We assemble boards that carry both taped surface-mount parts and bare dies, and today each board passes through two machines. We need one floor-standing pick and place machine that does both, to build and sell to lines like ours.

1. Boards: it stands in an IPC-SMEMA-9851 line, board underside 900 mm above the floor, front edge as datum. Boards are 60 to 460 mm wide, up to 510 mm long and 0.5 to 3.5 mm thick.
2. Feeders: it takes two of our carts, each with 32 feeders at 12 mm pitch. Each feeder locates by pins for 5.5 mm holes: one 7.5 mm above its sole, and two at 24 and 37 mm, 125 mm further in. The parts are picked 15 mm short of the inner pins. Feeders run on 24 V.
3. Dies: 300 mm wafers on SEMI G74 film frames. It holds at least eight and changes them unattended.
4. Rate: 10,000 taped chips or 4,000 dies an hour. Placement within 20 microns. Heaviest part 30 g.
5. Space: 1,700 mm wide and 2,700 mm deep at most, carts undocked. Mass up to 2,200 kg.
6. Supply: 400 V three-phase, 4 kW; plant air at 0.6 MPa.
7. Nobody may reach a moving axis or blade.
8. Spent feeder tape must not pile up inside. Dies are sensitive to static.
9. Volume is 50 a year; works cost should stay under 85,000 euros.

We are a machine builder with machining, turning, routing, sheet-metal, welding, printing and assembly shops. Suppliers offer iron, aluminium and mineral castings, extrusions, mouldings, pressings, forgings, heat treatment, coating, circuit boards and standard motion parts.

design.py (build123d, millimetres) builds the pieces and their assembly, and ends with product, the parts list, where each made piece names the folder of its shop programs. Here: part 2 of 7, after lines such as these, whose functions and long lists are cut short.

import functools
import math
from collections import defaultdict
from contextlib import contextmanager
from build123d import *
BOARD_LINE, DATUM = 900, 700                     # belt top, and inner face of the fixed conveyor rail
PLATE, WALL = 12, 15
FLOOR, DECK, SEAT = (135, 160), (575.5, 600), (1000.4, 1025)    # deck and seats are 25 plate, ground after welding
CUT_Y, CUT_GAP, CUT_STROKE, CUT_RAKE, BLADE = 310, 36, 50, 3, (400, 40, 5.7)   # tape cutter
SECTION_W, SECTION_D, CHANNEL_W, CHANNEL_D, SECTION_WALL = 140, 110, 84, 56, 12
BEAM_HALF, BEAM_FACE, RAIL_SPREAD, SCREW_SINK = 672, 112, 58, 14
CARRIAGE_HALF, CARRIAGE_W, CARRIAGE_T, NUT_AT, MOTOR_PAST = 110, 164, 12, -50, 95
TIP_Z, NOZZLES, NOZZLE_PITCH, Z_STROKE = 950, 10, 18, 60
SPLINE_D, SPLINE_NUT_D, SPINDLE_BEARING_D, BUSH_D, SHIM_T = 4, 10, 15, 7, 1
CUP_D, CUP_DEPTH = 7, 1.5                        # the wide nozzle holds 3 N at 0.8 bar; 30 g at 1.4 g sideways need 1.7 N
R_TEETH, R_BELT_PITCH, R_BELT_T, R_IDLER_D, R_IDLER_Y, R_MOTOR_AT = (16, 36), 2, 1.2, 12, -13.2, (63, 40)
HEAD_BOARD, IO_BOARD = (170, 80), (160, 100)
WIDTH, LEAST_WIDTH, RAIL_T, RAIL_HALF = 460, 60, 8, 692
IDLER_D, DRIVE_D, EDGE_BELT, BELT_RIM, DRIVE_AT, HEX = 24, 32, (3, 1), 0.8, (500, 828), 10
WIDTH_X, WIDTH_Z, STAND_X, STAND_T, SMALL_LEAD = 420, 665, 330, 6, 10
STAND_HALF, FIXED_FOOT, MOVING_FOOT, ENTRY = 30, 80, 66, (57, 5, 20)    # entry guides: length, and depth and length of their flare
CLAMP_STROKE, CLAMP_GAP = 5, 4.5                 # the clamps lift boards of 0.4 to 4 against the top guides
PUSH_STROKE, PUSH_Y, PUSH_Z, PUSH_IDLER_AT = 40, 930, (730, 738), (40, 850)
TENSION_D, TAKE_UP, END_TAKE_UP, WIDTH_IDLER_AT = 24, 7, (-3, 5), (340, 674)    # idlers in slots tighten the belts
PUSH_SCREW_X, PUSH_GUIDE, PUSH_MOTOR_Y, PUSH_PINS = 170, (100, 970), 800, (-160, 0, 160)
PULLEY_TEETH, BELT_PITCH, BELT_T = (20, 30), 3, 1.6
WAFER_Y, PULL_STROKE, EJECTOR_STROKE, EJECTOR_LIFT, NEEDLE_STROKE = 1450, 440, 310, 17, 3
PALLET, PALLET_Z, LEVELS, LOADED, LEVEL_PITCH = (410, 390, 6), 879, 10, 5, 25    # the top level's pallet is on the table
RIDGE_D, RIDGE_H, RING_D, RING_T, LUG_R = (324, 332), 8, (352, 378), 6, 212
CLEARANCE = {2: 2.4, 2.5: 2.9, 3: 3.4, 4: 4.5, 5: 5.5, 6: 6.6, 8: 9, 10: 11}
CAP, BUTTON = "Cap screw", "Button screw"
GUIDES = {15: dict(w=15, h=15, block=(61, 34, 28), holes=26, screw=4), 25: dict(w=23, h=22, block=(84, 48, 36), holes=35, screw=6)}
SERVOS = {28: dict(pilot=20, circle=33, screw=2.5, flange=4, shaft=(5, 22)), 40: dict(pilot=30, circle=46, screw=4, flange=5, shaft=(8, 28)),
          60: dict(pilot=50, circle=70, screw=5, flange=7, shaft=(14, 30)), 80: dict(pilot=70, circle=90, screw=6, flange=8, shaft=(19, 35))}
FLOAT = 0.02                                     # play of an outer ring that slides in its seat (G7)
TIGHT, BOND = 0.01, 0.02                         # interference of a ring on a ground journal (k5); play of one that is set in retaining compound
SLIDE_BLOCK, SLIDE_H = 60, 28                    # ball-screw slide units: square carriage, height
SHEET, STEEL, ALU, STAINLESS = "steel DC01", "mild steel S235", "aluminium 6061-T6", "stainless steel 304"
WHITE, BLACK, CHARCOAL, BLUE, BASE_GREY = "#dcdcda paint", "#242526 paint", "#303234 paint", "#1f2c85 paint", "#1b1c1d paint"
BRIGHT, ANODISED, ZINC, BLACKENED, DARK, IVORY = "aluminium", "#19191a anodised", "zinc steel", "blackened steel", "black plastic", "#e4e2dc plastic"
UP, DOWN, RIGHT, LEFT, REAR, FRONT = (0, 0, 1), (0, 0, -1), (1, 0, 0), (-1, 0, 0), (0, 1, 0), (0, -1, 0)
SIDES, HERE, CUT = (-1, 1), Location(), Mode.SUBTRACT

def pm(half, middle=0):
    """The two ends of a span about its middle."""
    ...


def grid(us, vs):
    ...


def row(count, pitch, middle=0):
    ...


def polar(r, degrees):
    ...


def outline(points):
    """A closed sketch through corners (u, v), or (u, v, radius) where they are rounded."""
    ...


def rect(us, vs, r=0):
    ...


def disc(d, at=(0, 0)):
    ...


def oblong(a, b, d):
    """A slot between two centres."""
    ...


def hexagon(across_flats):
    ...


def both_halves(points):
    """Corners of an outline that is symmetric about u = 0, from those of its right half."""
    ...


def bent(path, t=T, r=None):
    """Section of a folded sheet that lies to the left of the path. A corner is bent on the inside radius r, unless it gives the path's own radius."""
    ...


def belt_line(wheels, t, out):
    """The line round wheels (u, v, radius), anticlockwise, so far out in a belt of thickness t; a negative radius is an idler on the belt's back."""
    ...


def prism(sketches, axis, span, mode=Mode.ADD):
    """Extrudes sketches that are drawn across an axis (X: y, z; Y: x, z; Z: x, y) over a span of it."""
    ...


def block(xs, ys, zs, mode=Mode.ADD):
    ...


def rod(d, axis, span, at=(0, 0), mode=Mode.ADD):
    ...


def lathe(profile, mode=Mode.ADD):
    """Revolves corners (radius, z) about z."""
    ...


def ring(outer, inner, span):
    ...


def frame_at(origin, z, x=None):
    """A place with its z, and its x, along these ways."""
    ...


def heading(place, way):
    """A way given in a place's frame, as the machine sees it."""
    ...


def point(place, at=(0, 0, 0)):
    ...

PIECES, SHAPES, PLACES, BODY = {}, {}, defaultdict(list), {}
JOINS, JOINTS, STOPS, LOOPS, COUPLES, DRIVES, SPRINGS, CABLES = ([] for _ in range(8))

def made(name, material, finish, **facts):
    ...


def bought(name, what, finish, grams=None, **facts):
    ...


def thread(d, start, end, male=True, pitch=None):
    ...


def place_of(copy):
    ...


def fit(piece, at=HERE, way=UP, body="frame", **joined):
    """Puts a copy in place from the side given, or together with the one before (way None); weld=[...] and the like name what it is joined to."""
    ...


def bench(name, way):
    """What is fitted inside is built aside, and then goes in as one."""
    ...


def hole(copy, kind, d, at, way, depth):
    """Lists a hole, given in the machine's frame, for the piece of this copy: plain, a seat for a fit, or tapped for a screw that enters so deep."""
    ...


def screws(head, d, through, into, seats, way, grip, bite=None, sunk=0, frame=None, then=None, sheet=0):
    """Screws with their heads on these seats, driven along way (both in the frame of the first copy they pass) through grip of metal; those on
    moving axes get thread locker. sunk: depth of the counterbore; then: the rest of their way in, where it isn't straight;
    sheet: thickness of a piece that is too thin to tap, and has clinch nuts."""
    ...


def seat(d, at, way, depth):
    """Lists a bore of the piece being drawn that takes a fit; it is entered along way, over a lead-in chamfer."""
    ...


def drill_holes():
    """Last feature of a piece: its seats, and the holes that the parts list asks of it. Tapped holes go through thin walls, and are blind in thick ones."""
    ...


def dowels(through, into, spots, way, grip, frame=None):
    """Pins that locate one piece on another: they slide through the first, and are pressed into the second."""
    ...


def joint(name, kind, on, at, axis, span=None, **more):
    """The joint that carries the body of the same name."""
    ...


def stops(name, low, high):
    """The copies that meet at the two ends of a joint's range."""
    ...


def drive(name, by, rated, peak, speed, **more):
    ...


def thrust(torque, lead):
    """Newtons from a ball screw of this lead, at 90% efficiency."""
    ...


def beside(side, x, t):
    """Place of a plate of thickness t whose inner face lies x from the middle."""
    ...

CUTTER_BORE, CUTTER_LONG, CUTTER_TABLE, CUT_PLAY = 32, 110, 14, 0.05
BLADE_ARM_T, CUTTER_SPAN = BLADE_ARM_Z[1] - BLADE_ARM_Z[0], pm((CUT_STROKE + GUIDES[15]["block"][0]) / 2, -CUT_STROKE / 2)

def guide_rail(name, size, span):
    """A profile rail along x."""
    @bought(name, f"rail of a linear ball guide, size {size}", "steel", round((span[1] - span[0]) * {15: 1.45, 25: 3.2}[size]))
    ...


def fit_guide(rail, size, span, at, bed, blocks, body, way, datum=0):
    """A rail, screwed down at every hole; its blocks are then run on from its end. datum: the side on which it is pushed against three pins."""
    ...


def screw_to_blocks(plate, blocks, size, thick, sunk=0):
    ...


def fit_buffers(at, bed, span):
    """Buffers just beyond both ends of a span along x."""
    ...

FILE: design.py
def fit_servo(name, size, at, mount, rotor, turn=0, way=None):
    s, at = SERVOS[size], at * Rot(0, 0, turn)
    case, shaft = fit(name, at, way or heading(at, DOWN), BODY[mount]), fit(name + " shaft", at, None, rotor)
    screws(CAP, s["screw"], case, mount, [(*polar(s["circle"] / 2, a), -s["flange"]) for a in range(45, 360, 90)], UP, s["flange"], bite=1.2 * s["screw"])
    return [case, shaft]


def ball_screw(name, what, profile, grams):
    @bought(name, what, "steel", grams)
    def make():
        with BuildPart() as p:
            lathe([(0, profile[0][1]), *[(d / 2, z) for d, a, b in profile for z in (a, b)], (0, profile[-1][2])])
        return p.part
    return make


def ball_nut(name, what, d, body, flange, grams):
    """The flange (across, over the flats, thick) lies under z = 0, the body (across, long) above."""
    @bought(name, what, "steel", grams)
    def make():
        with BuildPart() as p:
            prism(disc(flange[0]) & rect(pm(flange[0]), pm(flange[1] / 2)), "Z", (-flange[2], 0))
            rod(body[0] - 0.04, "Z", (0, body[1]))
            rod(d + 0.06, "Z", (-flange[2], body[1]), mode=CUT)
            drill_holes()
        return p.part
    return make


def screw_support(name, what, bore, race, side, thick, pilot, grams):
    """A flanged pair of angular-contact bearings: the flange stands on z = 0, the pilot (across, long) points down."""
    @bought(name, what, "blackened steel", round(0.8 * grams))
    def make_housing():
        with BuildPart() as p:
            prism(rect(pm(side / 2), pm(side / 2), 4), "Z", (0, thick))
            rod(pilot[0] - 0.04, "Z", (-pilot[1], 0))
            rod(race + 0.06, "Z", (-pilot[1], thick), mode=CUT)
            drill_holes()
        return p.part

    @bought(name + " race", what, "steel", round(0.2 * grams))
    def make_race():
        with BuildPart() as p:
            ring(race, bore, (-pilot[1] - 2, thick + 2))    # inner rings, collars and locknut
        return p.part
    return make_housing, make_race


make_large_support, make_large_support_race = screw_support("Large support", "support unit FK15, paired angular-contact bearings", 15, 25, 52, 15, (40, 17), 390)
make_small_support, make_small_support_race = screw_support("Small support", "support unit FK8, paired angular-contact bearings", 8, 16, 35, 12, (28, 11), 150)


def ball_bearing(number, bore, outside, wide):
    split = bore + 0.32 * (outside - bore)

    @bought(f"Bearing {number}", f"BEARING {number}", "steel")
    def make_outer():
        with BuildPart() as p:
            ring(outside, split + 0.1, (0, wide))
        return p.part

    @bought(f"Bearing {number} race", f"BEARING {number}", "steel")
    def make_inner():
        with BuildPart() as p:
            ring(split, bore, (0, wide))
        return p.part
    return make_outer, make_inner


make_bearing_6002, make_bearing_6002_race = ball_bearing(6002, 15, 32, 9)
make_bearing_6802, make_bearing_6802_race = ball_bearing(6802, 15, 24, 5)
make_bearing_688, make_bearing_688_race = ball_bearing(688, 8, 16, 5)


def fit_bearing(number, at, way, housing, turning):
    """Sets a bearing in its seat with retaining compound, and gives its inner ring."""
    fit(f"Bearing {number}", at, way, BODY[housing], glue=[housing])
    return fit(f"Bearing {number} race", at, None, turning)


def coupling(name, what, d, long, bores, grams):
    """A clamping disc coupling; bores gives the section and the span of each."""
    @bought(name, what, BRIGHT, grams)
    def make():
        with BuildPart() as p:
            rod(d, "Z", (0, long))
            prism(disc(d + 2) - disc(d - 6), "Z", pm(2, long / 2), CUT)
            for section, span in bores:
                prism(section, "Z", span, CUT)
        return p.part
    return make


make_large_coupling = coupling("Large coupling", "clamp coupling 40, bores 19 and 12", 40, 44, ((disc(19), (0, 20)), (disc(12), (20, 44))), 130)
make_small_coupling = coupling("Small coupling", "clamp coupling 30, bores 14 and 8", 30, 32, ((disc(14), (0, 17)), (disc(8), (17, 32))), 50)
make_hexagon_coupling = coupling("Hexagon coupling", "clamp coupling 30, bores 14 and 10 hexagon", 30, 34, ((disc(14), (0, 18.5)), (hexagon(HEX), (18.5, 34))), 52)


def pulley_r(teeth, pitch):
    """Radius over a timing pulley's teeth."""
    return round(teeth * pitch / math.tau - 0.125 * pitch, 2)


def timing_pulley(name, teeth, pitch, bore, wide, rim, flange, grams):
    @bought(name, f"flanged timing pulley, {teeth} teeth of {pitch} mm, clamp bore {bore}", BRIGHT, grams)
    def make():
        r = pulley_r(teeth, pitch)
        face = [(r + rim, 0), (r + rim, flange), (r, flange), (r, wide - flange), (r + rim, wide - flange), (r + rim, wide)]
        with BuildPart() as p:
            lathe([(bore / 2, 0), *face, (bore / 2, wide)])
        return p.part
    return make


make_screw_pulley = timing_pulley("Screw pulley", PULLEY_TEETH[1], BELT_PITCH, 8, 13, 2, 1.5, 22)
make_motor_pulley = timing_pulley("Motor pulley", PULLEY_TEETH[0], BELT_PITCH, 8, 13, 2, 1.5, 10)
make_spindle_pulley = timing_pulley("Spindle pulley", R_TEETH[1], R_BELT_PITCH, SPLINE_NUT_D, 8, 1.1, 0.6, 6)
make_turn_pinion = timing_pulley("Turn pinion", R_TEETH[0], R_BELT_PITCH, 5, 8, 1.5, 0.6, 2)


def belt(name, what, wheels, t, span, pitch, grams, finish="black rubber"):
    """An endless belt, bought to the nearest whole tooth of its way round the wheels."""
    long = pitch * round(belt_line(wheels, t, 0.125 * pitch).length / pitch)

    @bought(name, f"{what}, {long} long", finish, grams, material="rubber")
    def make():
        with BuildPart() as p:
            prism(Face(belt_line(wheels, t, t), [belt_line(wheels, t, 0)]), "Z", span)
        return p.part
    return make


def idler(name, what, d, span, pin, screw, shank, rim=0):
    """A ball-bearing idler on its stud, whose shoulder bears on the face at z = 0. A rim at the free end keeps a flat belt on."""
    (low, top), r = span, pin / 2
    collar = [(r + 1, 0), (r + 1, low - 0.05), (r, low - 0.05)] if low > 1 else [(r, 0)]

    @bought(name + " stud", what, "steel", threads=[thread(screw, (0, 0, 0), (0, 0, -shank))])
    def make_stud():
        with BuildPart() as p:
            lathe([(0, -shank), (screw / 2, -shank), (screw / 2, 0), *collar, (r, top + 0.05), (r + 1, top + 0.05), (r + 1, top + 1.5), (0, top + 1.5)])
            prism(hexagon(0.8 * screw), "Z", (top - 1, top + 1.5), CUT)
        return p.part

    @bought(name, what, "steel")
    def make_wheel():
        with BuildPart() as p:
            ring(d, pin + 0.06, span)
            if rim:
                ring(d + 2 * rim, d - 2, (top - 0.6, top))
        return p.part
    return make_stud, make_wheel


make_tension_idler_stud, make_tension_idler = idler("Tension idler", "belt idler 24 on an M8 stud", TENSION_D, (4, 15), 12, 8, 22)


def fit_idler(name, screw, at, mount, body, slotted=0):
    """An idler in a tapped hole, with thread locker; or with a lock nut in the slot of a plate of thickness slotted, where it tightens its belt."""
    out, inward = heading(at, UP), heading(at, DOWN)
    fit(name + " stud", at, out, BODY[mount])
    wheel = fit(name, at, None, body)
    if slotted:
        fit(f"Lock nut M{screw}", at * frame_at((0, 0, -slotted), DOWN), inward, BODY[mount])
    else:
        hole(mount, "tapped", screw, point(at), inward, screw + 1)
    joint(body, "hinge", BODY[mount], point(at), out)
    return wheel


AIR_PUSH = {}


def air_slide(name, stroke, high, grams, bore=12, table=8, extra=""):
    """A guided cylinder that stands on z = 0 and lifts its table."""
    what, piston, half = f"guided air cylinder with spring return{extra}, bore {bore}, stroke {stroke}, 0.45 MPa", high - 12 - stroke, bore / 2 + 4
    AIR_PUSH[name] = 0.38 * math.pi * bore ** 2 / 4    # the return spring takes 0.07 MPa

    @bought(name, what, BRIGHT, round(0.7 * grams))
    def make_case():
        with BuildPart() as p:
            prism(rect(pm(35), pm(half), 2), "Z", (0, high))
            rod(bore + 0.06, "Z", (piston, high - 6), mode=CUT)
            prism([disc(6.06, (x, 0)) for x in (-27, 0, 27)], "Z", (piston, high), CUT)
            drill_holes()
        return p.part

    @bought(name + " table", what, "steel", round(0.3 * grams))
    def make_table():
        with BuildPart() as p:
            prism(rect(pm(35), pm(half - 0.5), 2), "Z", (high, high + table))
            prism([disc(6, (x, 0)) for x in (-27, 0, 27)], "Z", (piston, high))
            rod(bore, "Z", (piston, piston + 6))
            drill_holes()
        return p.part
    return make_case, make_table


make_cutter_cylinder, make_cutter_cylinder_table = air_slide("Cutter cylinder", CUT_STROKE, CUTTER_LONG, 1300, CUTTER_BORE, CUTTER_TABLE)
make_cutter_rail = guide_rail("Cutter rail", 15, CUTTER_SPAN)


def fit_air_slide(name, stroke, at, way, on, body, on_work=False):
    """on_work: it stops on what it clamps, before its stroke ends."""
    pair = [fit(name, at, way, on), fit(name + " table", at, None, body)]
    joint(body, "slide", on, point(at), heading(at, UP), (0, stroke))
    stops(body, pair, None if on_work else pair)
    drive(body, pair, AIR_PUSH[name], AIR_PUSH[name], 50)
    return pair


def angle_stand(half, foot, high):
    """A bent stand: the upright rises from y = 0, the foot runs to +y."""
    prism(bent([(0, high), (0, 0), (foot, 0)], STAND_T, 8), "X", pm(half))


def stand_rib(foot, high):
    """A gusset that is welded into the corner of a stand."""
    t = STAND_T
    prism(outline([(t, t + 10), (t + 10, t), (foot, t), (foot, 2 * t), (2 * t, high), (t, high)]), "X", (0, t))


def fit_ribbed(piece, rib, at, body="frame"):
    with bench(f"{piece} {len(PLACES[piece]) + 1}", UP):
        stand = fit(piece, at, UP, body)
        for s in SIDES:
            fit(rib, at * beside(s, STAND_HALF - STAND_T, STAND_T), UP, body, weld=[stand])
    return stand


def fit_stand(piece, x, y, facing, spread):
    """Bolts a stand to the deck, with its foot toward +y (facing 1) or -y."""
    stand = fit(piece, Pos(x, y, DECK[1]) * Rot(0, 0, 90 - 90 * facing))
    screws(CAP, 6, stand, "Deck-1", [(dx, 36, STAND_T) for dx in pm(spread)], DOWN, STAND_T)
    return stand


# ======== Ball-screw axis, shared by head and magazine lift: x along it, z out of the section's face

NUT_BLOCK, HOUSING, SUPPORT_WALL, MOTOR_WALL = 40, 85, 15, 12
CARRIAGE_Z = GUIDES[15]["block"][2]


def axis_section(span, travel):
    """The extrusion: two lands for the rails, a channel for the screw between them, a closed box behind.
    The seats of the screw's two ends are milled in one setting with the lands."""
    w, c, floor = SECTION_W / 2, CHANNEL_W / 2, 0.5 - CHANNEL_D
    prism(outline(both_halves([(c, floor, 1), (c, 0), (w, 0), (w, -SECTION_D, 3)])), "X", span)
    prism(rect(pm(w - SECTION_WALL), (SECTION_WALL - SECTION_D, -CHANNEL_D - SECTION_WALL), 4), "X", span, CUT)
    seats = pm(20, travel[0] - MOTOR_PAST - 10), pm(HOUSING / 2 + 10, travel[1] + MOTOR_PAST - HOUSING / 2)
    prism([rect(xs, pm(c - 1.5), 9) for xs in seats], "Z", (-CHANNEL_D, floor), CUT)
    drill_holes()


@made("Motor housing", ALU, BRIGHT)
def make_motor_housing():
    """About the motor's face on the screw's axis."""
    foot = SCREW_SINK - CHANNEL_D
    with BuildPart() as p:
        block((-HOUSING, 0), pm(40), (foot, 40))
        block((SUPPORT_WALL - HOUSING, -MOTOR_WALL), pm(40), (foot + 6, 40), CUT)
        seat(SERVOS[80]["pilot"], (0, 0, 0), LEFT, MOTOR_WALL)
        seat(40, (-HOUSING, 0, 0), RIGHT, SUPPORT_WALL)
        drill_holes()
    return p.part


@made("End block", ALU, BRIGHT)
def make_end_block():
    with BuildPart() as p:
        block((-20, 0), pm(40), (SCREW_SINK - CHANNEL_D, 24))
        seat(32 + FLOAT, (-20, 0, 0), RIGHT, 20)
        drill_holes()
    return p.part


@made("Nut block", ALU, BRIGHT)
def make_nut_block():
    with BuildPart() as p:
        block(pm(NUT_BLOCK / 2), pm(32), (-26, SCREW_SINK + CARRIAGE_Z))
        seat(36, (NUT_BLOCK / 2, 0, 0), LEFT, NUT_BLOCK)
        drill_holes()
    return p.part


def axis_screw(name, lead, stroke):
    """Screw and nut of an axis; the screw runs along z from the motor's face."""
    what, end = f"ball screw 20 x {lead}, ground and preloaded", stroke + 2 * MOTOR_PAST - 1
    steps = ((12, 42, 66), (15 + TIGHT, 66, HOUSING + 17), (20, HOUSING + 17, end), (15 + TIGHT, end, end + 15))
    return ball_screw(name + " screw", what, steps, round(2.3 * end)), ball_nut(name + " nut", what, 20, (36, 42), (58, 42, 10), 380)


def fit_axis_guides(name, title, section, travel, drawn, half=CARRIAGE_HALF):
    """Both rails of a section, with their blocks. travel: where the carriage's middle ends; drawn: where it stands; half: how far the blocks reach from it."""
    at, span, xs = place_of(section), (travel[0] - CARRIAGE_HALF, travel[1] + CARRIAGE_HALF), pm(half - GUIDES[15]["block"][0] / 2, drawn)
    return [b for y in pm(RAIL_SPREAD) for b in fit_guide(title + " rail", 15, span, at * Pos(0, y, 0), section, xs, name, heading(at, UP), y < 0)]


def fit_screw_axis(name, title, section, blocks, travel, drawn, lead, torque, speed, turn=0, fast=False, **more):
    """Screw, motor and carriage on a section that has its guides. fast: the carriage runs against the head's large buffers."""
    at = place_of(section)
    on, rotor, out, along = BODY[section], name + " screw", heading(at, UP), heading(at, RIGHT)
    span, motor_x = (travel[0] - CARRIAGE_HALF, travel[1] + CARRIAGE_HALF), travel[1] + MOTOR_PAST
    buffers = fit_head_buffers(at, section, span) if fast else fit_buffers(at * Pos(0, -RAIL_SPREAD, 0), section, span)
    face = at * frame_at((motor_x, 0, -SCREW_SINK), LEFT, REAR)
    with bench(name + " screw", out):
        housing = fit("Motor housing", at * Pos(motor_x, 0, -SCREW_SINK), out, on)
        support = fit("Large support", face * Pos(0, 0, HOUSING), heading(face, UP), on)
        race = fit("Large support race", place_of(support), None, rotor)
        screws(CAP, 5, support, housing, [(*polar(25, a), 9) for a in range(45, 360, 90)], DOWN, 9, sunk=6)
        screw = fit(title + " screw", face, heading(face, UP), rotor, press=[race])
        nut = fit(title + " nut", face * Pos(0, 0, motor_x - drawn - NUT_AT - NUT_BLOCK / 2), None, name)
        holder = fit("Nut block", at * Pos(drawn + NUT_AT, 0, -SCREW_SINK), [heading(face, (0, 0, drawn - span[0] + 100))], name)
        screws(CAP, 5, nut, holder, [(*polar(23.5, a), -10) for a in (30, 150, 210, 330)], UP, 10)
        end = fit("End block", at * Pos(travel[0] - MOTOR_PAST, 0, -SCREW_SINK), heading(face, UP), on)
        far = fit("Bearing 6002", face * Pos(0, 0, motor_x - travel[0] + MOTOR_PAST - 1), heading(face, UP), on)    # slides in its seat as the screw warms
        fit("Bearing 6002 race", place_of(far), None, rotor, press=[screw])
        joiner = fit("Large coupling", face * Pos(0, 0, 18), heading(face, DOWN), rotor, clamp=[screw])
        motor = fit_servo(title + " servo", 80, face, housing, rotor, turn)
        JOINS.append([motor[1], joiner, "clamp"])
    screws(CAP, 6, housing, section, [(x, y, SCREW_SINK - CHANNEL_D + 6) for x, y in grid((-58, -24), pm(31))], DOWN, 6)
    screws(CAP, 6, end, section, [(-10, y, -16) for y in pm(30)], DOWN, CHANNEL_D - SCREW_SINK - 16, sunk=40)
    plate = fit(title + " carriage", at * Pos(drawn, 0, CARRIAGE_Z), out, name)
    screw_to_blocks(plate, blocks, 15, CARRIAGE_T, 5)
    screws(CAP, 6, plate, holder, [(x, y, 5) for x, y in grid(pm(12, NUT_AT), pm(22))], DOWN, 5, bite=7, sunk=CARRIAGE_T - 5)
    joint(name, "slide", on, point(at, (drawn, 0, CARRIAGE_Z)), along, (travel[0] - drawn, travel[1] - drawn))
    stops(name, *[[plate if fast else rider, buffer] for rider, buffer in zip(blocks, buffers)])
    joint(rotor, "hinge", on, point(face), along)
    COUPLES.append({"follows": rotor, "drive": name, "ratio": -360 / lead, "between": [screw, nut], "unit": True})
    drive(name, motor, thrust(torque, lead), thrust(3 * torque, lead), speed, **more)
    return plate


# ======== Electrics, on two trays in the base

TRAY, TRAY_T, TRAY_RISE, TRAY_Y = (1040, 540), 4, 30, (420, 1048)


def tray():
    deep = TRAY[1]
    prism(bent([(0, 0), (36, 0), (36, TRAY_RISE - TRAY_T), (deep - 36, TRAY_RISE - TRAY_T), (deep - 36, 0), (deep, 0)], TRAY_T), "X", pm(TRAY[0] / 2))
    drill_holes()


@made("Power tray", SHEET, ZINC)
def make_power_tray():
    with BuildPart() as p:
        tray()
    return p.part


@made("Control tray", SHEET, ZINC)
def make_control_tray():
    with BuildPart() as p:
        tray()
    return p.part


UNIT_SIZE = {}


def cabinet_unit(name, what, size, grams, finish):
    """A bought unit in its case, with a fixing lug at front and back, cooling slots, and its sockets on top."""
    UNIT_SIZE[name] = w, d, h = size

    @bought(name, what, finish, grams)
    def make():
        with BuildPart() as p:
            prism(rect(pm(w / 2), pm(d / 2), 3), "Z", (0, h))
            block(pm(w / 2 - 3), pm(d / 2 + 16), (0, 3))
            prism([rect(pm(2, y), (0.3 * h, 0.8 * h)) for y in row(5, d / 8)], "X", (w / 2 - 2, w / 2), CUT)
            prism([rect(pm(0.3 * w), pm(d / 12, y)) for y in pm(d / 4)], "Z", (h, h + 10))
            drill_holes()
        return p.part
    return make


make_transformer = cabinet_unit("Transformer", "three-phase transformer, 200 to 416 V in, 200 V out, 6 kVA", (320, 220, 250), 58000, "#55595c paint")
make_breaker = cabinet_unit("Breaker", "earth-leakage circuit breaker, 3 poles, 480 V 20 A", (75, 130, 80), 700, IVORY)
make_branch_breaker = cabinet_unit("Branch breaker", "circuit breaker, 3 poles, 240 V 16 A", (54, 90, 75), 400, IVORY)
make_fuse_block = cabinet_unit("Fuse block", "fuse terminals, 24 V: 12 A, 2 A, 4 A and 6 A", (60, 60, 50), 150, "#8d9092 plastic")
make_feeder_fuses = cabinet_unit("Feeder fuses", "fuse terminals, 24 V: 10 A, 10 A and 2 A", (60, 60, 50), 120, "#8d9092 plastic")
make_head_fuses = cabinet_unit("Head fuses", "fuse terminals, 48 V: 20 A and 2 A, with four through terminals", (60, 60, 50), 130, "#8d9092 plastic")
make_mains_filter = cabinet_unit("Mains filter", "three-phase mains filter, 480 V 20 A", (70, 190, 80), 1400, ZINC)
make_contactor = cabinet_unit("Contactor", "contactor, 3 poles, 25 A, coil 24 V", (45, 85, 100), 500, IVORY)
make_safety_relay = cabinet_unit("Safety relay", "modular two-channel safety relay with monitored reset, outputs delayed 0.4 s and guard-lock control, 24 V",
                                 (90, 100, 115), 600, "#e6c200 plastic")
make_logic_supply = cabinet_unit("Logic supply", "power supply, 200 V to 24 V 20 A", (85, 130, 125), 1500, BRIGHT)
make_head_supply = cabinet_unit("Head supply", "power supply, 200 V to 48 V 20 A", (110, 150, 125), 2400, BRIGHT)
make_terminals = cabinet_unit("Terminals", "mains inlet terminal block with earth bar, 12 poles, 600 V 32 A", (110, 45, 45), 300, "#8d9092 plastic")
make_gantry_drive = cabinet_unit("Gantry drive", "servo drive, 200 V 6 A, 18 A peak, 24 V logic, safe torque off, dynamic brake", (70, 180, 170), 1700, DARK)
make_axis_drive = cabinet_unit("Axis drive", "four-axis servo drive, 200 V 4 x 3 A, 9 A peak, 24 V logic, safe torque off, 24 V brake outputs", (110, 180, 170), 2800, DARK)
make_needle_amplifier = cabinet_unit("Needle amplifier", "servo drive, 48 V 1.5 A, 4 A peak, 24 V logic, safe torque off", (45, 120, 120), 400, DARK)
make_controller = cabinet_unit("Controller", "industrial computer for motion and vision, 24 V 150 W", (330, 200, 180), 8500, ZINC)
make_air_set = cabinet_unit("Air set", "air set: lockable shut-off, self-draining filter, regulator, vacuum ejector, and four 24 V valves behind a monitored "
                            "two-channel dump valve, 0.45 MPa", (170, 90, 200), 3400, BRIGHT)

POWER_UNITS = (("Terminals", 440, 450), ("Breaker", 440, 300), ("Mains filter", 330, 350), ("Transformer", 90, 270), ("Contactor", -130, 400), ("Contactor", -190, 400),
               ("Safety relay", -270, 400), ("Logic supply", -160, 160), ("Head supply", -300, 160), ("Branch breaker", 320, 130), ("Fuse block", -360, 400),
               ("Logic supply", -430, 160), ("Feeder fuses", -440, 400))
CONTROL_UNITS = (("Gantry drive", -440, 146), ("Gantry drive", -350, 146), ("Gantry drive", -260, 146), ("Head fuses", -160, 146), ("Needle amplifier", -70, 146),
                 ("Axis drive", 50, 146), ("Axis drive", 180, 146), ("Controller", -230, 378), ("Air set", 400, 420))
IO_BOARD_AT, SPACER, TRAY_LUG_AT = (130, 400), 15, (480, 110)


def spacer(name, long):
    @bought(name, f"nylon spacer 3.4 x 6 x {long}", "white plastic", 1, material="PA6")
    def make():
        with BuildPart() as p:
            ring(6, CLEARANCE[3], (0, long))
        return p.part
    return make


make_short_spacer, make_long_spacer = spacer("Short spacer", SPACER), spacer("Long spacer", 25)


def board_holes(size):
    return grid(pm(size[0] / 2 - 5), pm(size[1] / 2 - 5))


def bare_board(size):
    prism(rect(pm(size[0] / 2), pm(size[1] / 2)), "Z", (0, 1.6))
    drill_holes()


@made("Output board", "FR4", "green")
def make_output_board():
    with BuildPart() as p:
        bare_board(IO_BOARD)
    return p.part


@bought("Earth lug", "ring terminal M6 for the protective earth", "brass")
def make_earth_lug():
    with BuildPart() as p:
        rod(12, "Z", (0, 1))
        block(pm(3), (0, 14), (0, 1))
        block(pm(3), (10, 20), (0, 6))
        drill_holes()
    return p.part


@bought("Toothed washer", "toothed lock washer DIN 6798 A 6.4", ZINC)
def make_toothed_washer():
    with BuildPart() as p:
        ring(11, CLEARANCE[6], (0, 1))
    return p.part


EARTHS = {}


def fit_earth(host, at, way, sheet=0, then=None):
    """An earth lead's lug on a screw of its own, over a toothed washer that bites through the coat."""
    fit("Toothed washer", at, way, BODY[host])
    EARTHS[host] = fit("Earth lug", at * Pos(0, 0, 1), way, BODY[host])
    screws(CAP, 6, EARTHS[host], host, [(0, 0, 1)], DOWN, 2, bite=10 if sheet else 6, then=then, sheet=sheet)


def weld_stud(d, long, flange):
    @bought(f"Weld stud M{d}", f"capacitor-discharge weld stud M{d}x{long}, flange {flange}", "copper", threads=[thread(d, (0, 0, long), (0, 0, STUD_FLANGE))])
    def make():
        with BuildPart() as p:
            lathe([(0, 0), (flange / 2, 0), (flange / 2, STUD_FLANGE), (d / 2, STUD_FLANGE), (d / 2, long - 0.4), (d / 2 - 0.4, long), (0, long)])
        return p.part
    return make


STUD_FLANGE = 1
make_weld_stud_m4, make_weld_stud_m6 = weld_stud(4, 10, 5.5), weld_stud(6, 12, 14)


def fit_earth_stud(panel, at):
    """An earth lead's lug on a stud inside a cover, where nothing shows from outside."""
    out, body = heading(at, UP), BODY[panel]
    fit("Weld stud M6", at, out, body, weld=[panel])
    fit("Toothed washer", at * Pos(0, 0, STUD_FLANGE), out, body)
    EARTHS[panel] = fit("Earth lug", at * Pos(0, 0, STUD_FLANGE + 1), out, body)
    fit("Lock nut M6", at * Pos(0, 0, STUD_FLANGE + 2), out, body)


def fit_electrics():
    fit_earth("Floor plate-1", Pos(545, 820, FLOOR[1]), [(0, 0, 30), (300, 0, 0)], then=[(0, 0, 20), (300, 0, 0)])
    for piece, y, units in zip(("Power tray", "Control tray"), TRAY_Y, (POWER_UNITS, CONTROL_UNITS)):
        at = Pos(0, y, FLOOR[1])
        with bench(piece, [(1300, 0, 0)]):
            plate = fit(piece, at)
            fit_earth(plate, at * Pos(*TRAY_LUG_AT, TRAY_RISE), UP, TRAY_T)
            for name, ux, uy in units:
                w, d, _ = UNIT_SIZE[name]
                unit = fit(name, at * Pos(ux, uy, TRAY_RISE))
                seats, heavy = [(x, v, 3) for x, v in grid(pm(w / 2 - 20) if w > 200 else (0,), pm(d / 2 + 9))], name == "Transformer"
                screws(CAP, 6 if heavy else 4, unit, plate, seats, DOWN, 3, bite=TRAY_T, sheet=TRAY_T * heavy)
            if units is CONTROL_UNITS:
                for x, v in board_holes(IO_BOARD):
                    fit("Short spacer", at * Pos(IO_BOARD_AT[0] + x, IO_BOARD_AT[1] + v, TRAY_RISE))
                board = fit("Output board", at * Pos(*IO_BOARD_AT, TRAY_RISE + SPACER))
                screws(CAP, 3, board, plate, [(x, v, 1.6) for x, v in board_holes(IO_BOARD)], DOWN, SPACER + 1.6, bite=3)
        screws(CAP, 6, plate, "Floor plate-1", [(x, v, TRAY_T) for x, v in grid(pm(480), (13, TRAY[1] - 13))], DOWN, TRAY_T, then=[(1300, 0, 0)])


# ======== Push-up table

SMALL_SCREW, SMALL_JOURNAL = f"ball screw 12 x {SMALL_LEAD}, rolled", 8.007    # 8 k5
PUSH_BASE = (DECK[1], DECK[1] + PLATE)
PUSH_PULLEY_Z, PIN_HIGH = PUSH_BASE[0] - 16, 126    # at full stroke the pins reach under the thinnest clamped board
make_push_up_screw = ball_screw("Push-up screw", SMALL_SCREW, ((8, PUSH_PULLEY_Z - PUSH_BASE[1], -13), (SMALL_JOURNAL, -13, 14), (12, 14, 178)), 160)
make_small_nut = ball_nut("Small nut", SMALL_SCREW, 12, (24, 27), (42, 28, 8), 110)
SCREW_R, MOTOR_R = pulley_r(PULLEY_TEETH[1], BELT_PITCH), pulley_r(PULLEY_TEETH[0], BELT_PITCH)
PUSH_WHEELS = ((0, PUSH_MOTOR_Y, MOTOR_R), (*PUSH_IDLER_AT, -TENSION_D / 2), (PUSH_SCREW_X, PUSH_Y, SCREW_R), (-PUSH_SCREW_X, PUSH_Y, SCREW_R))
make_push_up_belt = belt("Push-up belt", "timing belt 3M, 9 wide", PUSH_WHEELS, BELT_T, (2, 11), BELT_PITCH, 20)


@made("Push-up base", STEEL, ZINC)
def make_push_up_base():
    with BuildPart() as p:
        prism(rect(pm(228), (PUSH_MOTOR_Y - 45, PUSH_GUIDE[1] + 60), 8), "Z", PUSH_BASE)
        prism([disc(30.3, (0, PUSH_MOTOR_Y)), *[disc(28.3, at) for s in SIDES for at in ((s * PUSH_SCREW_X, PUSH_Y), (s * PUSH_GUIDE[0], PUSH_GUIDE[1]))]], "Z",
              PUSH_BASE, CUT)
        prism(oblong(*[(PUSH_IDLER_AT[0], y) for y in pm(TAKE_UP, PUSH_IDLER_AT[1])], CLEARANCE[8]), "Z", PUSH_BASE, CUT)
        drill_holes()
    return p.part


@made("Push-up plate", STEEL, "nickel")
def make_push_up_plate():
    with BuildPart() as p:
        prism(rect(pm(255), (DATUM + 12, DATUM + WIDTH - 12), 6), "Z", PUSH_Z)
        prism([disc(24.3, (x, PUSH_Y)) for x in pm(PUSH_SCREW_X)], "Z", PUSH_Z, CUT)
        drill_holes()
    return p.part


BALL_GUIDE = "ball guide 16: flanged bushing LMF16 on its hardened shaft"


@bought("Ball bushing", BALL_GUIDE, "steel", 120)
def make_ball_bushing():
    with BuildPart() as p:
        lathe([(8.02, -31), (14, -31), (14, 0), (24, 0), (24, 6), (8.02, 6)])
        drill_holes()
    return p.part

@bought("Guide shaft", BALL_GUIDE, "chrome", 310)
def make_guide_shaft():
    with BuildPart() as p:
        rod(16, "Z", (-31 - PUSH_STROKE - 12, PUSH_Z[0] - PUSH_BASE[1]))
        drill_holes()
    return p.part


@bought("Stop collar", "clamp collar 16", "blackened steel", 30)
def make_stop_collar():
    with BuildPart() as p:
        ring(28, 16, (0, 10))
    return p.part


@bought("Support pin", "board support pin 126, with a neodymium magnet in its foot", "stainless steel", 60)
def make_support_pin():
    with BuildPart() as p:
        lathe([(0, 0), (9, 0), (9, 12), (4, 16), (4, PIN_HIGH - 14), (1.5, PIN_HIGH - 6), (1.5, PIN_HIGH), (0, PIN_HIGH)])
    return p.part


def fit_support(at, mount, rotor):
    support, race = fit("Small support", at, heading(at, UP)), fit("Small support race", at, None, rotor)
    screws(CAP, 3, support, mount, [(*polar(17.5, a), 8) for a in range(45, 360, 90)], DOWN, 8, sunk=4)
    return race


def fit_push_up():
    top, rotors = PUSH_BASE[1], ("left push-up screw", "right push-up screw")
    with bench("push-up", UP):
        base = fit("Push-up base")
        motor = fit_servo("Push-up servo", 40, frame_at((0, PUSH_MOTOR_Y, top), DOWN), base, "push-up motor", 180)
        races = [fit_support(Pos(x, PUSH_Y, top), base, rotor) for x, rotor in zip(pm(PUSH_SCREW_X), rotors)]
        shafts = []
        for x in pm(PUSH_GUIDE[0]):
            at = Pos(x, PUSH_GUIDE[1], top)
            bushing = fit("Ball bushing", at)
            shafts.append(fit("Guide shaft", at, None, "push-up"))
            screws(CAP, 4, bushing, base, [(dx, 0, 6) for dx in pm(19)], DOWN, 6)
            collars = [fit("Stop collar", at * Pos(0, 0, z), way, "push-up", clamp=[shafts[-1]]) for z, way in ((6, [(0, 0, 150)]), (-41 - PUSH_STROKE, DOWN))]
        plate = fit("Push-up plate", body="push-up")
        for x, shaft in zip(pm(PUSH_GUIDE[0]), shafts):
            screws(CAP, 8, plate, shaft, [(x, PUSH_GUIDE[1], PUSH_Z[1])], DOWN, PUSH_Z[1] - PUSH_Z[0])
        pulleys = []
        for x, rotor, race in zip(pm(PUSH_SCREW_X), rotors, races):
            screw = fit("Push-up screw", Pos(x, PUSH_Y, top), UP, rotor, press=[race])
            nut = fit("Small nut", frame_at((x, PUSH_Y, PUSH_Z[1]), DOWN), None, "push-up")
            screws(CAP, 4, nut, plate, [(dx, 0, -8) for dx in pm(16.5)], UP, 8)
            pulleys.append(fit("Screw pulley", Pos(x, PUSH_Y, PUSH_PULLEY_Z), DOWN, rotor, clamp=[screw]))
            joint(rotor, "hinge", "frame", (x, PUSH_Y, top), UP)
            COUPLES.append({"follows": rotor, "drive": "push-up", "ratio": -360 / SMALL_LEAD, "between": [screw, nut], "unit": True})
        pinion = fit("Motor pulley", Pos(0, PUSH_MOTOR_Y, PUSH_PULLEY_Z), DOWN, "push-up motor", clamp=[motor[1]])
        wheel = fit_idler("Tension idler", 8, frame_at((*PUSH_IDLER_AT, PUSH_BASE[0]), DOWN), base, "push-up idler", PLATE)
        strap = fit("Push-up belt", Pos(0, 0, PUSH_PULLEY_Z), "wound")
    screws(CAP, 6, base, "Deck-1", [(x, y, top) for x, y in grid(pm(214), (PUSH_MOTOR_Y - 25, PUSH_GUIDE[1] + 15))], DOWN, PLATE)
    for x in PUSH_PINS:
        fit("Support pin", Pos(x, DATUM + LEAST_WIDTH / 2, PUSH_Z[1]), body="push-up", magnet=[plate])
    joint("push-up", "slide", "frame", (0, PUSH_GUIDE[1], top), UP, (0, PUSH_STROKE))
    stops("push-up", [collars[0], bushing], [collars[1], bushing])
    joint("push-up motor", "hinge", "frame", (0, PUSH_MOTOR_Y, top), UP)
    COUPLES.append({"follows": "push-up motor", "drive": rotors[0], "between": [pinion, pulleys[0]], "belt": strap})
    COUPLES.append({"follows": BODY[wheel], "drive": rotors[0], "between": [wheel, pulleys[0]], "belt": strap, "crossed": True})
    torque = 0.32 * PULLEY_TEETH[1] / PULLEY_TEETH[0]
    drive("push-up", motor, thrust(torque, SMALL_LEAD), thrust(3 * torque, SMALL_LEAD), 50, brake=True)


# ======== Conveyor. A rail is drawn about the middle of its inner face, with +y toward the board

REAR_RAIL = DATUM + WIDTH
STAND_Y, SUPPORT_Y, SCREW_END_Y, WIDTH_MOTOR_Y, BELT_MOTOR_Y = REAR_RAIL + RAIL_T + STAND_T, 1200, 672, 1284, 642
WIDTH_BLOCK_Y, RAIL_Z_SPAN = STAND_Y - 40, (850, BOARD_LINE + CLAMP_GAP)
WIDTH_SPAN = (WIDTH_BLOCK_Y - WIDTH + LEAST_WIDTH - GUIDES[15]["block"][0] / 2, WIDTH_BLOCK_Y + GUIDES[15]["block"][0] / 2)
END_IDLER_Z = BOARD_LINE - EDGE_BELT[1] - IDLER_D / 2
END_IDLER_X, SNUB_X, SNUB_Z = RAIL_HALF - 15, 30, END_IDLER_Z - IDLER_D - EDGE_BELT[1]
EDGE_WHEELS = [(END_IDLER_X, END_IDLER_Z, IDLER_D / 2), (-END_IDLER_X, END_IDLER_Z, IDLER_D / 2),
               (DRIVE_AT[0] - SNUB_X, SNUB_Z, -IDLER_D / 2), (*DRIVE_AT, DRIVE_D / 2), (DRIVE_AT[0] + SNUB_X, SNUB_Z, -IDLER_D / 2)]
CLAMP_Z, CLAMP_H, BLADE_Y, SENSOR_XS = 798, 48, (3.7, 4.9), (-620, 252, 620)    # blade and top guide keep within 5 of the rail, IPC-SMEMA-9851
ENTRY_X, ENTRY_Z, BLADE_T = RAIL_HALF - ENTRY[0], BOARD_LINE - 0.5, round(BLADE_Y[1] - BLADE_Y[0], 1)
BED_SCREWS, BED_SCREW_Z = row(6, 250), BOARD_LINE - 10

make_width_rail = guide_rail("Width rail", 15, WIDTH_SPAN)
make_width_screw = ball_screw("Width screw", SMALL_SCREW, ((SMALL_JOURNAL, SCREW_END_Y - 8, SCREW_END_Y - 1), (12, SCREW_END_Y - 1, SUPPORT_Y - 7),
                                                           (SMALL_JOURNAL, SUPPORT_Y - 7, SUPPORT_Y + 20), (8, SUPPORT_Y + 20, SUPPORT_Y + 56)), 480)
WIDTH_WHEELS = ((WIDTH_X, WIDTH_Z, SCREW_R), (*WIDTH_IDLER_AT, -TENSION_D / 2), (-WIDTH_X, WIDTH_Z, SCREW_R))
make_width_belt = belt("Width belt", "timing belt 3M, 9 wide", WIDTH_WHEELS, BELT_T, (-11, -2), BELT_PITCH, 40)
make_edge_belt = belt("Edge belt", "antistatic flat belt 3 x 1", EDGE_WHEELS, EDGE_BELT[1], pm(EDGE_BELT[0] / 2), 1, 10, "#17603c rubber")
make_belt_idler_stud, make_belt_idler = idler("Belt idler", "flanged belt idler 24 on an M5 stud", IDLER_D, (0.3, 4.1), 8, 5, 6, BELT_RIM)
make_end_idler_stud, make_end_idler = idler("End idler", "flanged belt idler 24 on an M6 stud", IDLER_D, (0.3, 4.1), 11, 6, 16, BELT_RIM)
make_clamp_cylinder, make_clamp_cylinder_table = air_slide("Clamp cylinder", CLAMP_STROKE, CLAMP_H, 220)


@made("Conveyor rail", ALU, ANODISED)
def make_conveyor_rail():
    (low, top), (x, z) = RAIL_Z_SPAN, DRIVE_AT
    half = [(42, CLAMP_Z - 3, 6), (42, low, 8), (x - 45, low, 8), (x - 24, z - 22, 8), (x + 24, z - 22, 8), (x + 45, low, 8), (RAIL_HALF, low, 6),
            (RAIL_HALF, ENTRY_Z), (ENTRY_X - 0.5, ENTRY_Z), (ENTRY_X - 0.5, top)]
    with BuildPart() as p:
        prism(outline(both_halves(half)), "Y", (-RAIL_T, 0))
        prism([oblong(*[(s * (END_IDLER_X + dx), END_IDLER_Z) for dx in END_TAKE_UP], CLEARANCE[6]) for s in SIDES], "Y", (-RAIL_T, 0), CUT)
        for s in SIDES:
            seat(24 + BOND, (s * x, -RAIL_T, z), REAR, RAIL_T)
        drill_holes()
    return p.part


@made("Entry guide", STAINLESS, "stainless steel")
def make_entry_guide():
    """Flares each end of a rail by 5 at 14 degrees; IPC-SMEMA-9851 asks 3, at 30 or less."""
    long, flare, run = ENTRY
    with BuildPart() as p:
        prism(outline([(0, -RAIL_T - 2, 1), (long, -RAIL_T - 2, 1), (long, -flare, 1), (long - run, 0, 10), (3, 0), (0, -0.5)]), "Z", pm((RAIL_Z_SPAN[1] - ENTRY_Z) / 2))
        drill_holes()
    return p.part


@made("Belt bed", STAINLESS, "stainless steel")
def make_belt_bed():
    with BuildPart() as p:
        prism(rect(pm(END_IDLER_X - 16), (BOARD_LINE - 19, BOARD_LINE - EDGE_BELT[1] - 0.1), 2), "Y", (0, 3))
        drill_holes()
    return p.part


@made("Top guide", STAINLESS, "stainless steel")
def make_top_guide():
    with BuildPart() as p:
        prism(outline(both_halves([(300, -RAIL_T - 4), (300, 0), (280, BLADE_Y[1])])), "Z", (RAIL_Z_SPAN[1], RAIL_Z_SPAN[1] + 3))
        drill_holes()
    return p.part


@made("Clamp blade", STAINLESS, "stainless steel")
def make_clamp_blade():
    low = CLAMP_Z + CLAMP_H + 8
    with BuildPart() as p:
        prism(bent([(BLADE_Y[0], BOARD_LINE - 0.5), (BLADE_Y[0], low), (20, low)], BLADE_T), "X", pm(230))
        prism([oblong((x, BED_SCREW_Z - CLAMP_STROKE), (x, BED_SCREW_Z), 6) for x in BED_SCREWS[2:4]], "Y", BLADE_Y, CUT)    # clear the tips of the belt bed's screws
        drill_holes()
    return p.part


@made("Drive pulley", "steel C45", "blackened steel")
def make_drive_pulley():
    r, low, shoulder, face, rim = (15 - BOND) / 2, -14, 5 - RAIL_T, (0.3, 3.6, 4.3), DRIVE_D / 2 + BELT_RIM    # journal for a bearing 6802
    with BuildPart() as p:
        lathe([(0, low), (r - 0.5, low), (r, low + 0.5), (r, shoulder), (8.8, shoulder), (8.8, face[0]), (DRIVE_D / 2, face[0]), (DRIVE_D / 2, face[1]), (rim, face[1]),
               (rim, face[2]), (0, face[2])])
        prism(hexagon(HEX + 0.1), "Z", (low, face[2]), CUT)
    return p.part


@made("Hexagon shaft", "steel C45", "blackened steel")
def make_hexagon_shaft():
    with BuildPart() as p:
        prism(hexagon(HEX), "Z", (0, SUPPORT_Y + 14 - BELT_MOTOR_Y - 25))
    return p.part


@bought("Board sensor", "photoelectric board sensor, 24 V", DARK, 12)
def make_board_sensor():
    with BuildPart() as p:
        prism(rect(pm(16), (852, 870), 2), "Y", (0, 12))
        drill_holes()
    return p.part


@made("Fixed stand", STEEL, BLACKENED)
def make_fixed_stand():
    with BuildPart() as p:
        angle_stand(STAND_HALF, FIXED_FOOT, RAIL_Z_SPAN[0] + 30 - DECK[1])
        drill_holes()
    return p.part


@made("Moving stand", STEEL, BLACKENED)
def make_moving_stand():
    foot = DECK[1] + CARRIAGE_Z
    with BuildPart() as p:
        angle_stand(STAND_HALF, MOVING_FOOT, RAIL_Z_SPAN[0] + 30 - foot)
        rod(25, "Y", (0, STAND_T), (0, WIDTH_Z - foot), CUT)    # nut and support float on their screws, and are tightened in line with the screw
        drill_holes()
    return p.part


@made("Fixed stand rib", STEEL, BLACKENED)
def make_fixed_stand_rib():
    with BuildPart() as p:
        stand_rib(FIXED_FOOT, RAIL_Z_SPAN[0] + 5 - DECK[1])
    return p.part


@made("Moving stand rib", STEEL, BLACKENED)
def make_moving_stand_rib():
    with BuildPart() as p:
        stand_rib(MOVING_FOOT, CLAMP_Z - 6 - DECK[1] - CARRIAGE_Z)    # the rail slides in over it
    return p.part


def bore_stand(half, bore, z, bearing=False):
    angle_stand(half, 54, z - DECK[1] + half)
    if bearing:
        seat(bore + BOND, (0, 0, z - DECK[1]), REAR, STAND_T)
    else:
        rod(bore, "Y", (0, STAND_T), (0, z - DECK[1]), CUT)
    drill_holes()


@made("Support stand", STEEL, BLACKENED)
def make_support_stand():
    with BuildPart() as p:
        bore_stand(25, 29, WIDTH_Z)
    return p.part


@made("Screw end stand", STEEL, BLACKENED)
def make_screw_end_stand():
    with BuildPart() as p:
        bore_stand(25, 16, WIDTH_Z, bearing=True)
    return p.part


@made("Width motor stand", STEEL, BLACKENED)
def make_width_motor_stand():
    with BuildPart() as p:
        bore_stand(35, SERVOS[60]["pilot"] + 0.3, WIDTH_Z)
    return p.part


@made("Belt motor stand", STEEL, BLACKENED)
def make_belt_motor_stand():
    with BuildPart() as p:
        bore_stand(34, SERVOS[60]["pilot"] + 0.3, DRIVE_AT[1])
    return p.part


@made("Shaft stand", STEEL, BLACKENED)
def make_shaft_stand():
    with BuildPart() as p:
        bore_stand(25, 24, DRIVE_AT[1], bearing=True)
    return p.part


@made("Tension stand", STEEL, BLACKENED)
def make_tension_stand():
    z = WIDTH_IDLER_AT[1] - DECK[1]
    with BuildPart() as p:
        angle_stand(25, 54, z + 25)
        prism(oblong(*[(0, v) for v in pm(TAKE_UP, z)], CLEARANCE[8]), "Y", (0, STAND_T), CUT)
        drill_holes()
    return p.part


@bought("Board", "circuit board 510 x 460 x 1.6 that is being filled", "#14663a plastic", 700, prop=True)
def make_board():
    with BuildPart() as p:
        prism(rect(pm(255), (0.3, WIDTH - 0.3), 3), "Z", (0, 1.6))
    return p.part


def fit_width_drive():
    stands, pulleys, rotors = [], [], ("left width screw", "right width screw")
    for x, rotor in zip(pm(WIDTH_X), rotors):
        along = frame_at((x, 0, DECK[1]), UP, REAR)
        rider = fit_guide("Width rail", 15, WIDTH_SPAN, along, "Deck-1", [WIDTH_BLOCK_Y], "width", UP)
        buffers = fit_buffers(along, "Deck-1", WIDTH_SPAN)
        stands.append(fit_ribbed("Moving stand", "Moving stand rib", Pos(x, STAND_Y, DECK[1] + CARRIAGE_Z) * Rot(0, 0, 180), "width"))
        screw_to_blocks(stands[-1], rider, 15, STAND_T)
        end = fit_stand("Screw end stand", x, SCREW_END_Y, -1, 14)
        on_axis = lambda y, way=REAR: frame_at((x, y, WIDTH_Z), way)
        race = fit_bearing(688, on_axis(SCREW_END_Y - STAND_T), REAR, end, rotor)
        screw = fit("Width screw", on_axis(0), REAR, rotor, press=[race])
        nut = fit("Small nut", on_axis(STAND_Y, FRONT), None, "width")
        screws(CAP, 4, nut, stands[-1], [(dx, 0, -8) for dx in pm(16.5)], UP, 8)
        support = fit("Support stand", Pos(x, SUPPORT_Y, DECK[1]), REAR)
        screws(CAP, 6, support, "Deck-1", [(dx, 36, STAND_T) for dx in pm(14)], DOWN, STAND_T)
        JOINS.append([fit_support(on_axis(SUPPORT_Y + STAND_T), support, rotor), screw, "press"])
        pulleys.append(fit("Screw pulley", on_axis(SUPPORT_Y + 24), REAR, rotor, clamp=[screw]))
        joint(rotor, "hinge", "frame", (x, SUPPORT_Y, WIDTH_Z), REAR)
        if x < 0:    # the right screw drives its nut as well, through the belt; only the left pair is listed
            COUPLES.append({"follows": rotor, "drive": "width", "ratio": -360 / SMALL_LEAD, "between": [screw, nut], "unit": True})
            driven = screw
    (x, z), y = WIDTH_IDLER_AT, SUPPORT_Y + 21
    wheel = fit_idler("Tension idler", 8, frame_at((x, y, z), REAR), fit_stand("Tension stand", x, y, -1, 14), "width idler", STAND_T)
    strap = fit("Width belt", frame_at((0, SUPPORT_Y + 24, 0), FRONT), "wound")
    COUPLES.append({"follows": rotors[1], "drive": rotors[0], "between": pulleys[::-1], "belt": strap})
    COUPLES.append({"follows": BODY[wheel], "drive": rotors[0], "between": [wheel, pulleys[0]], "belt": strap, "crossed": True})
    face = frame_at((-WIDTH_X, WIDTH_MOTOR_Y + STAND_T, WIDTH_Z), FRONT)
    joiner = fit("Small coupling", face * Pos(0, 0, 15), REAR, rotors[0], clamp=[driven])
    motor = fit_servo("Conveyor servo", 60, face, fit_stand("Width motor stand", -WIDTH_X, WIDTH_MOTOR_Y, 1, 22), rotors[0], 180)
    JOINS.append([motor[1], joiner, "clamp"])
    joint("width", "slide", "frame", (WIDTH_X, WIDTH_BLOCK_Y, DECK[1]), REAR, (LEAST_WIDTH - WIDTH, 0))
    stops("width", [rider[0], buffers[0]], [rider[0], buffers[1]])
    drive("width", motor, thrust(0.64, SMALL_LEAD), thrust(1.9, SMALL_LEAD), 50)
    return stands


def fit_rail(hand, side, y, on, rotor, stands):
    """One conveyor rail with belt and clamp; side 1 faces the rear."""
    at, inward = Pos(0, y, 0) * Rot(0, 0, 90 - 90 * side), (0, side, 0)
    on_face = lambda x, z, out=0: frame_at((x, y + side * out, z), inward)
    with bench(hand + " rail", [(1500, 0, 0)]):
        rail = fit("Conveyor rail", at, UP, on)
        screws(BUTTON, 3, rail, fit("Belt bed", at, inward, on), [(x, -RAIL_T, BED_SCREW_Z) for x in BED_SCREWS], REAR, RAIL_T, bite=3)
        screws(CAP, 4, fit("Top guide", at, UP, on), rail, [(x, -RAIL_T / 2, RAIL_Z_SPAN[1] + 3) for x in row(4, 170)], DOWN, 3)
        for s in SIDES:
            high = RAIL_Z_SPAN[1] - ENTRY_Z
            entry = fit("Entry guide", at * Pos(s * ENTRY_X, 0, ENTRY_Z + high / 2) * Rot(0, 90 - 90 * s, 0), UP, on)
            screws(BUTTON, 3, entry, rail, [(s * (ENTRY_X + x), -RAIL_T / 2, RAIL_Z_SPAN[1]) for x in (8, 24)], DOWN, high, bite=6, frame=at)
        race = fit_bearing(6802, on_face(*DRIVE_AT, -RAIL_T), (0, -side, 0), rail, rotor)
        pulley = fit("Drive pulley", on_face(*DRIVE_AT), inward, rotor, glue=[race])
        idlers = [(fit_idler(*(("End idler", 6) if r > 0 else ("Belt idler", 5)), on_face(x, z), rail, f"{hand} idler {k}", RAIL_T * (r > 0)), r)
                  for k, (x, z, r) in enumerate(EDGE_WHEELS) if (x, z) != DRIVE_AT]
        strap = fit("Edge belt", frame_at((0, y + side * 1.9, 0), FRONT), "wound", on)
        case, table = fit_air_slide("Clamp cylinder", CLAMP_STROKE, at * Pos(0, 10, CLAMP_Z), inward, on, hand + " clamp")
        screws(CAP, 4, case, rail, [(x, 4, 14) for x in pm(15)], FRONT, 14, sunk=6)
        screws(BUTTON, 3, fit("Clamp blade", at, inward, hand + " clamp"), table, [(x, 14, CLAMP_Z + CLAMP_H + 8 + BLADE_T) for x in row(4, 17)], DOWN, BLADE_T)
        for x in SENSOR_XS if side > 0 else ():
            screws(CAP, 3, fit("Board sensor", at * Pos(x, 0, 0), inward), rail, [(dx, 12, 861) for dx in pm(10)], FRONT, 12)
    for stand in stands:
        x = point(place_of(stand))[0]
        screws(CAP, 6, stand, rail, [(x + dx, y - side * (RAIL_T + STAND_T), RAIL_Z_SPAN[0] + 16) for dx in pm(18)], inward, STAND_T, bite=6, frame=HERE)
    for wheel, r in idlers:
        COUPLES.append({"follows": BODY[wheel], "drive": "belts", "between": [wheel, pulley], "belt": strap, **({"crossed": True} if r < 0 else {})})


def fit_conveyor(moving):
    fixed = [fit_ribbed("Fixed stand", "Fixed stand rib", Pos(x, DATUM - RAIL_T, DECK[1]) * Rot(0, 0, 180)) for x in pm(STAND_X)]
    for stand in fixed:
        dowels(stand, "Deck-1", [(0, 48, STAND_T)], DOWN, STAND_T)
        screws(CAP, 6, stand, "Deck-1", [(x, y, STAND_T) for x, y in grid(pm(13), pm(19, 48))], DOWN, STAND_T)
    on_axis = lambda y: frame_at((DRIVE_AT[0], y, DRIVE_AT[1]), REAR)
    joint("belts", "hinge", "frame", point(on_axis(DATUM)), REAR)
    joint("rear pulley", "slide", "belts", point(on_axis(REAR_RAIL)), REAR)
    LOOPS.append({"between": ["rear pulley", "width"], "at": point(on_axis(REAR_RAIL + 5)), "axis": REAR})
    fit_rail("front", 1, DATUM, "frame", "belts", fixed)
    fit_rail("rear", -1, REAR_RAIL, "width", "rear pulley", moving)
    stand = fit_stand("Shaft stand", DRIVE_AT[0], SUPPORT_Y, 1, 14)
    race = fit_bearing(6802, on_axis(SUPPORT_Y), [(0, -20, 0), (0, 0, 120)], stand, "belts")
    fit("Drive pulley", on_axis(SUPPORT_Y + RAIL_T), REAR, "belts", glue=[race])
    face = on_axis(BELT_MOTOR_Y - STAND_T)
    joiner = fit("Hexagon coupling", face * Pos(0, 0, 12), UP, "belts")
    fit("Hexagon shaft", face * Pos(0, 0, 31), REAR, "belts", clamp=[joiner])
    motor = fit_servo("Conveyor servo", 60, face, fit_stand("Belt motor stand", DRIVE_AT[0], BELT_MOTOR_Y, -1, 22), "belts", way=[(0, -40, 0), (0, 0, 700)])
    JOINS.append([motor[1], joiner, "clamp"])
    drive("belts", motor, 0.64, 1.9, round(math.degrees(450 / (DRIVE_D / 2))))


# ======== Upward camera, load cell and nozzle changer, on a bridge between feeders and conveyor

BRIDGE_Y, BRIDGE_TOP, CAMERA_X, CHANGER_X, CHANGER_TOP = (565, 650), 844, -120, 130, TIP_Z - Z_STROKE + 13
BRIDGE_MIDDLE, CHANGER_T, KEEPER_GAP = sum(BRIDGE_Y) / 2, 4, 2.5
BRIDGE_HALF, WEB_T, POCKET, REJECT_X = 250, 4, (12.3, 1), -213    # a parked nozzle's collar lies in a pocket of this size
KEYHOLES = [((x, s * 9), (x, s * 18)) for x in row(NOZZLES, NOZZLE_PITCH) for s in SIDES]    # where a nozzle goes in, and where it is left


@made("Camera bridge", STEEL, BLACK)
def make_camera_bridge():
    low, top = DECK[1], BRIDGE_TOP - 4
    with BuildPart() as p:
        prism(bent(both_halves([(-BRIDGE_HALF - 44, low), (-BRIDGE_HALF, low), (-BRIDGE_HALF, top)]), 4), "Y", BRIDGE_Y)
        rod(46, "Z", (top, BRIDGE_TOP), (CAMERA_X, BRIDGE_MIDDLE), CUT)
        drill_holes()
    return p.part


@made("Bridge web", STEEL, BLACK)
def make_bridge_web():
    """Two of them, welded in, close the bridge to a box."""
    low, top = DECK[1] + 8, BRIDGE_TOP - 4
    with BuildPart() as p:
        prism(outline(both_halves([(BRIDGE_HALF, low), (BRIDGE_HALF, top, 5)])), "Y", (0, WEB_T))
        prism(rect(pm(60, CAMERA_X + 20), (low + 28, low + 110), 20), "Y", (0, WEB_T), CUT)    # for the camera's plug
    return p.part


@made("Reject tray", ALU, ANODISED)
def make_reject_tray():
    """The head blows off here what the cameras have refused."""
    with BuildPart() as p:
        prism(rect(pm(28), pm(38), 8), "Z", (0, 24))
        prism(rect(pm(25), pm(35), 6), "Z", (4, 24), CUT)
        drill_holes()
    return p.part


@bought("Upward camera", "part camera with lens and ring light, 24 V 12 W", ANODISED, 900)
def make_upward_camera():
    with BuildPart() as p:
        prism(rect(pm(54), pm(40), 4), "Z", (0, 4))
        lathe([(0, -80), (20, -80), (20, 0), (39, 0), (39, 40), (34, 40), (18, 12), (0, 12)])
        prism(rect(pm(15), pm(15), 2), "Z", (-122, -80))
        drill_holes()
    return p.part


@bought("Load cell", "load cell 50 N with anvil, 24 V", "stainless steel", 110)
def make_load_cell():
    high = TIP_Z - Z_STROKE + 3 - BRIDGE_TOP
    with BuildPart() as p:
        prism(rect(pm(12), pm(26), 4), "Z", (0, 4))
        lathe([(0, 4), (12, 4), (12, high - 8), (5, high - 8), (5, high), (0, high)])
        drill_holes()
    return p.part


@made("Changer plate", ALU, BRIGHT)
def make_changer_plate():
    span = (CHANGER_TOP - CHANGER_T, CHANGER_TOP)
    with BuildPart() as p:
        prism(rect(pm(108), pm(30), 4), "Z", span)
        prism([oblong(*ends, CUP_D + 1.5) for ends in KEYHOLES], "Z", span, CUT)    # the tips hang through
        prism([disc(POCKET[0], parked) for _, parked in KEYHOLES], "Z", (CHANGER_TOP - POCKET[1], CHANGER_TOP), CUT)
        drill_holes()
    return p.part


@made("Changer keeper", STAINLESS, "stainless steel")
def make_changer_keeper():
    """The head lowers a nozzle's collar through the wide end, moves under the narrow end, and lifts: the collar stays behind, and drops into its pocket."""
    span = (CHANGER_TOP + KEEPER_GAP, CHANGER_TOP + KEEPER_GAP + CHANGER_T)
    with BuildPart() as p:
        prism(rect(pm(108), pm(30), 4), "Z", span)
        prism([oblong(*ends, 10) for ends in KEYHOLES], "Z", span, CUT)
        prism([disc(13, entry) for entry, _ in KEYHOLES], "Z", span, CUT)
        drill_holes()
    return p.part


@bought("Keeper spacer", "steel spacer ring 5.5 x 15 x 2.5", ZINC)
def make_keeper_spacer():
    with BuildPart() as p:
        ring(15, CLEARANCE[5], (CHANGER_TOP, CHANGER_TOP + KEEPER_GAP))
    return p.part


@made("Changer post", ALU, BRIGHT)
def make_changer_post():
    with BuildPart() as p:
        rod(16, "Z", (BRIDGE_TOP, CHANGER_TOP - CHANGER_T))
        drill_holes()
    return p.part


def fit_camera_bridge():
    with bench("camera bridge", UP):
        bridge = fit("Camera bridge")
        for y in (BRIDGE_Y[0], BRIDGE_Y[1] - WEB_T):
            fit("Bridge web", Pos(0, y, 0), DOWN, weld=[bridge])
        screws(BUTTON, 4, fit("Reject tray", Pos(REJECT_X, BRIDGE_MIDDLE, BRIDGE_TOP)), bridge, [(0, y, 4) for y in pm(20)], DOWN, 4, bite=4)
        screws(CAP, 4, fit("Upward camera", Pos(CAMERA_X, BRIDGE_MIDDLE, BRIDGE_TOP), [(0, 0, 180)]), bridge, [(x, y, 4) for x, y in grid(pm(46), pm(28))], DOWN, 4)
        screws(CAP, 4, fit("Load cell", Pos(0, BRIDGE_MIDDLE, BRIDGE_TOP)), bridge, [(0, y, 4) for y in pm(19)], DOWN, 4)
        posts = [fit("Changer post", Pos(x, BRIDGE_MIDDLE, 0)) for x in pm(98, CHANGER_X)]
        plate = fit("Changer plate", Pos(CHANGER_X, BRIDGE_MIDDLE, 0))
        for k, (_, parked) in enumerate(KEYHOLES[1::2]):
            fit("Wide nozzle", place_of(plate) * Pos(*parked, CHANGER_TOP - POCKET[1] - COLLAR_Z[0]), None if k else UP, rests=[plate])
        for post in posts:
            fit("Keeper spacer", place_of(post))
        keeper, stack = fit("Changer keeper", place_of(plate)), 2 * CHANGER_T + KEEPER_GAP
        for post in posts:
            screws(CAP, 5, bridge, post, [(0, 0, BRIDGE_TOP - 4)], UP, 4, frame=place_of(post))
            screws(BUTTON, 5, [keeper, plate], post, [(0, 0, CHANGER_TOP - CHANGER_T + stack)], DOWN, stack, frame=place_of(post))
    screws(CAP, 6, bridge, "Deck-1", [(x, y, DECK[1] + 4) for x, y in grid(pm(278), pm(26, BRIDGE_MIDDLE))], DOWN, 4)


# ======== Wafer supply: ejector stage, table, puller, magazine and its lift

def slide_unit(name, stroke, grams):
    """A ball-screw slide with its servo; the carriage's middle runs along x from 0 to the stroke."""
    what, h = f"ball-screw slide 60, lead 10, stroke {stroke}, with servo motor and absolute encoder, 200 V 100 W", SLIDE_BLOCK / 2

    @bought(name, what, "blackened steel", grams)
    def make_case():
        with BuildPart() as p:
            block((-h - 15, stroke + h + 40), pm(h), (0, SLIDE_H - 1))
            block((-h, stroke + h), pm(h - 6), (8, SLIDE_H), CUT)
            rod(10, "X", (-h, stroke + h), (0, 20))
            prism(rect(pm(20), (0, 40), 5), "X", (stroke + h + 40, stroke + h + 125))
            drill_holes()
        return p.part

    @bought(name + " carriage", what, "steel", 330)
    def make_carriage():
        with BuildPart() as p:
            block(pm(h), pm(h - 6.04), (8.04, SLIDE_H))
            rod(10.08, "X", pm(h), (0, 20), CUT)
            drill_holes()
        return p.part
    return make_case, make_carriage


BRIDGE_T, ADAPTER_T, EJECTOR_H, COIL_H, DOME_BORES = 10, 10, 90, 56, (1.2, 6)
TAPE_Z = PALLET_Z + PALLET[2] + RIDGE_H    # underside of the stretched tape: the raised dome bears on it
DOME_H = TAPE_Z - EJECTOR_LIFT - (DECK[1] + 2 * SLIDE_H + BRIDGE_T + ADAPTER_T + EJECTOR_H + 8 + COIL_H)
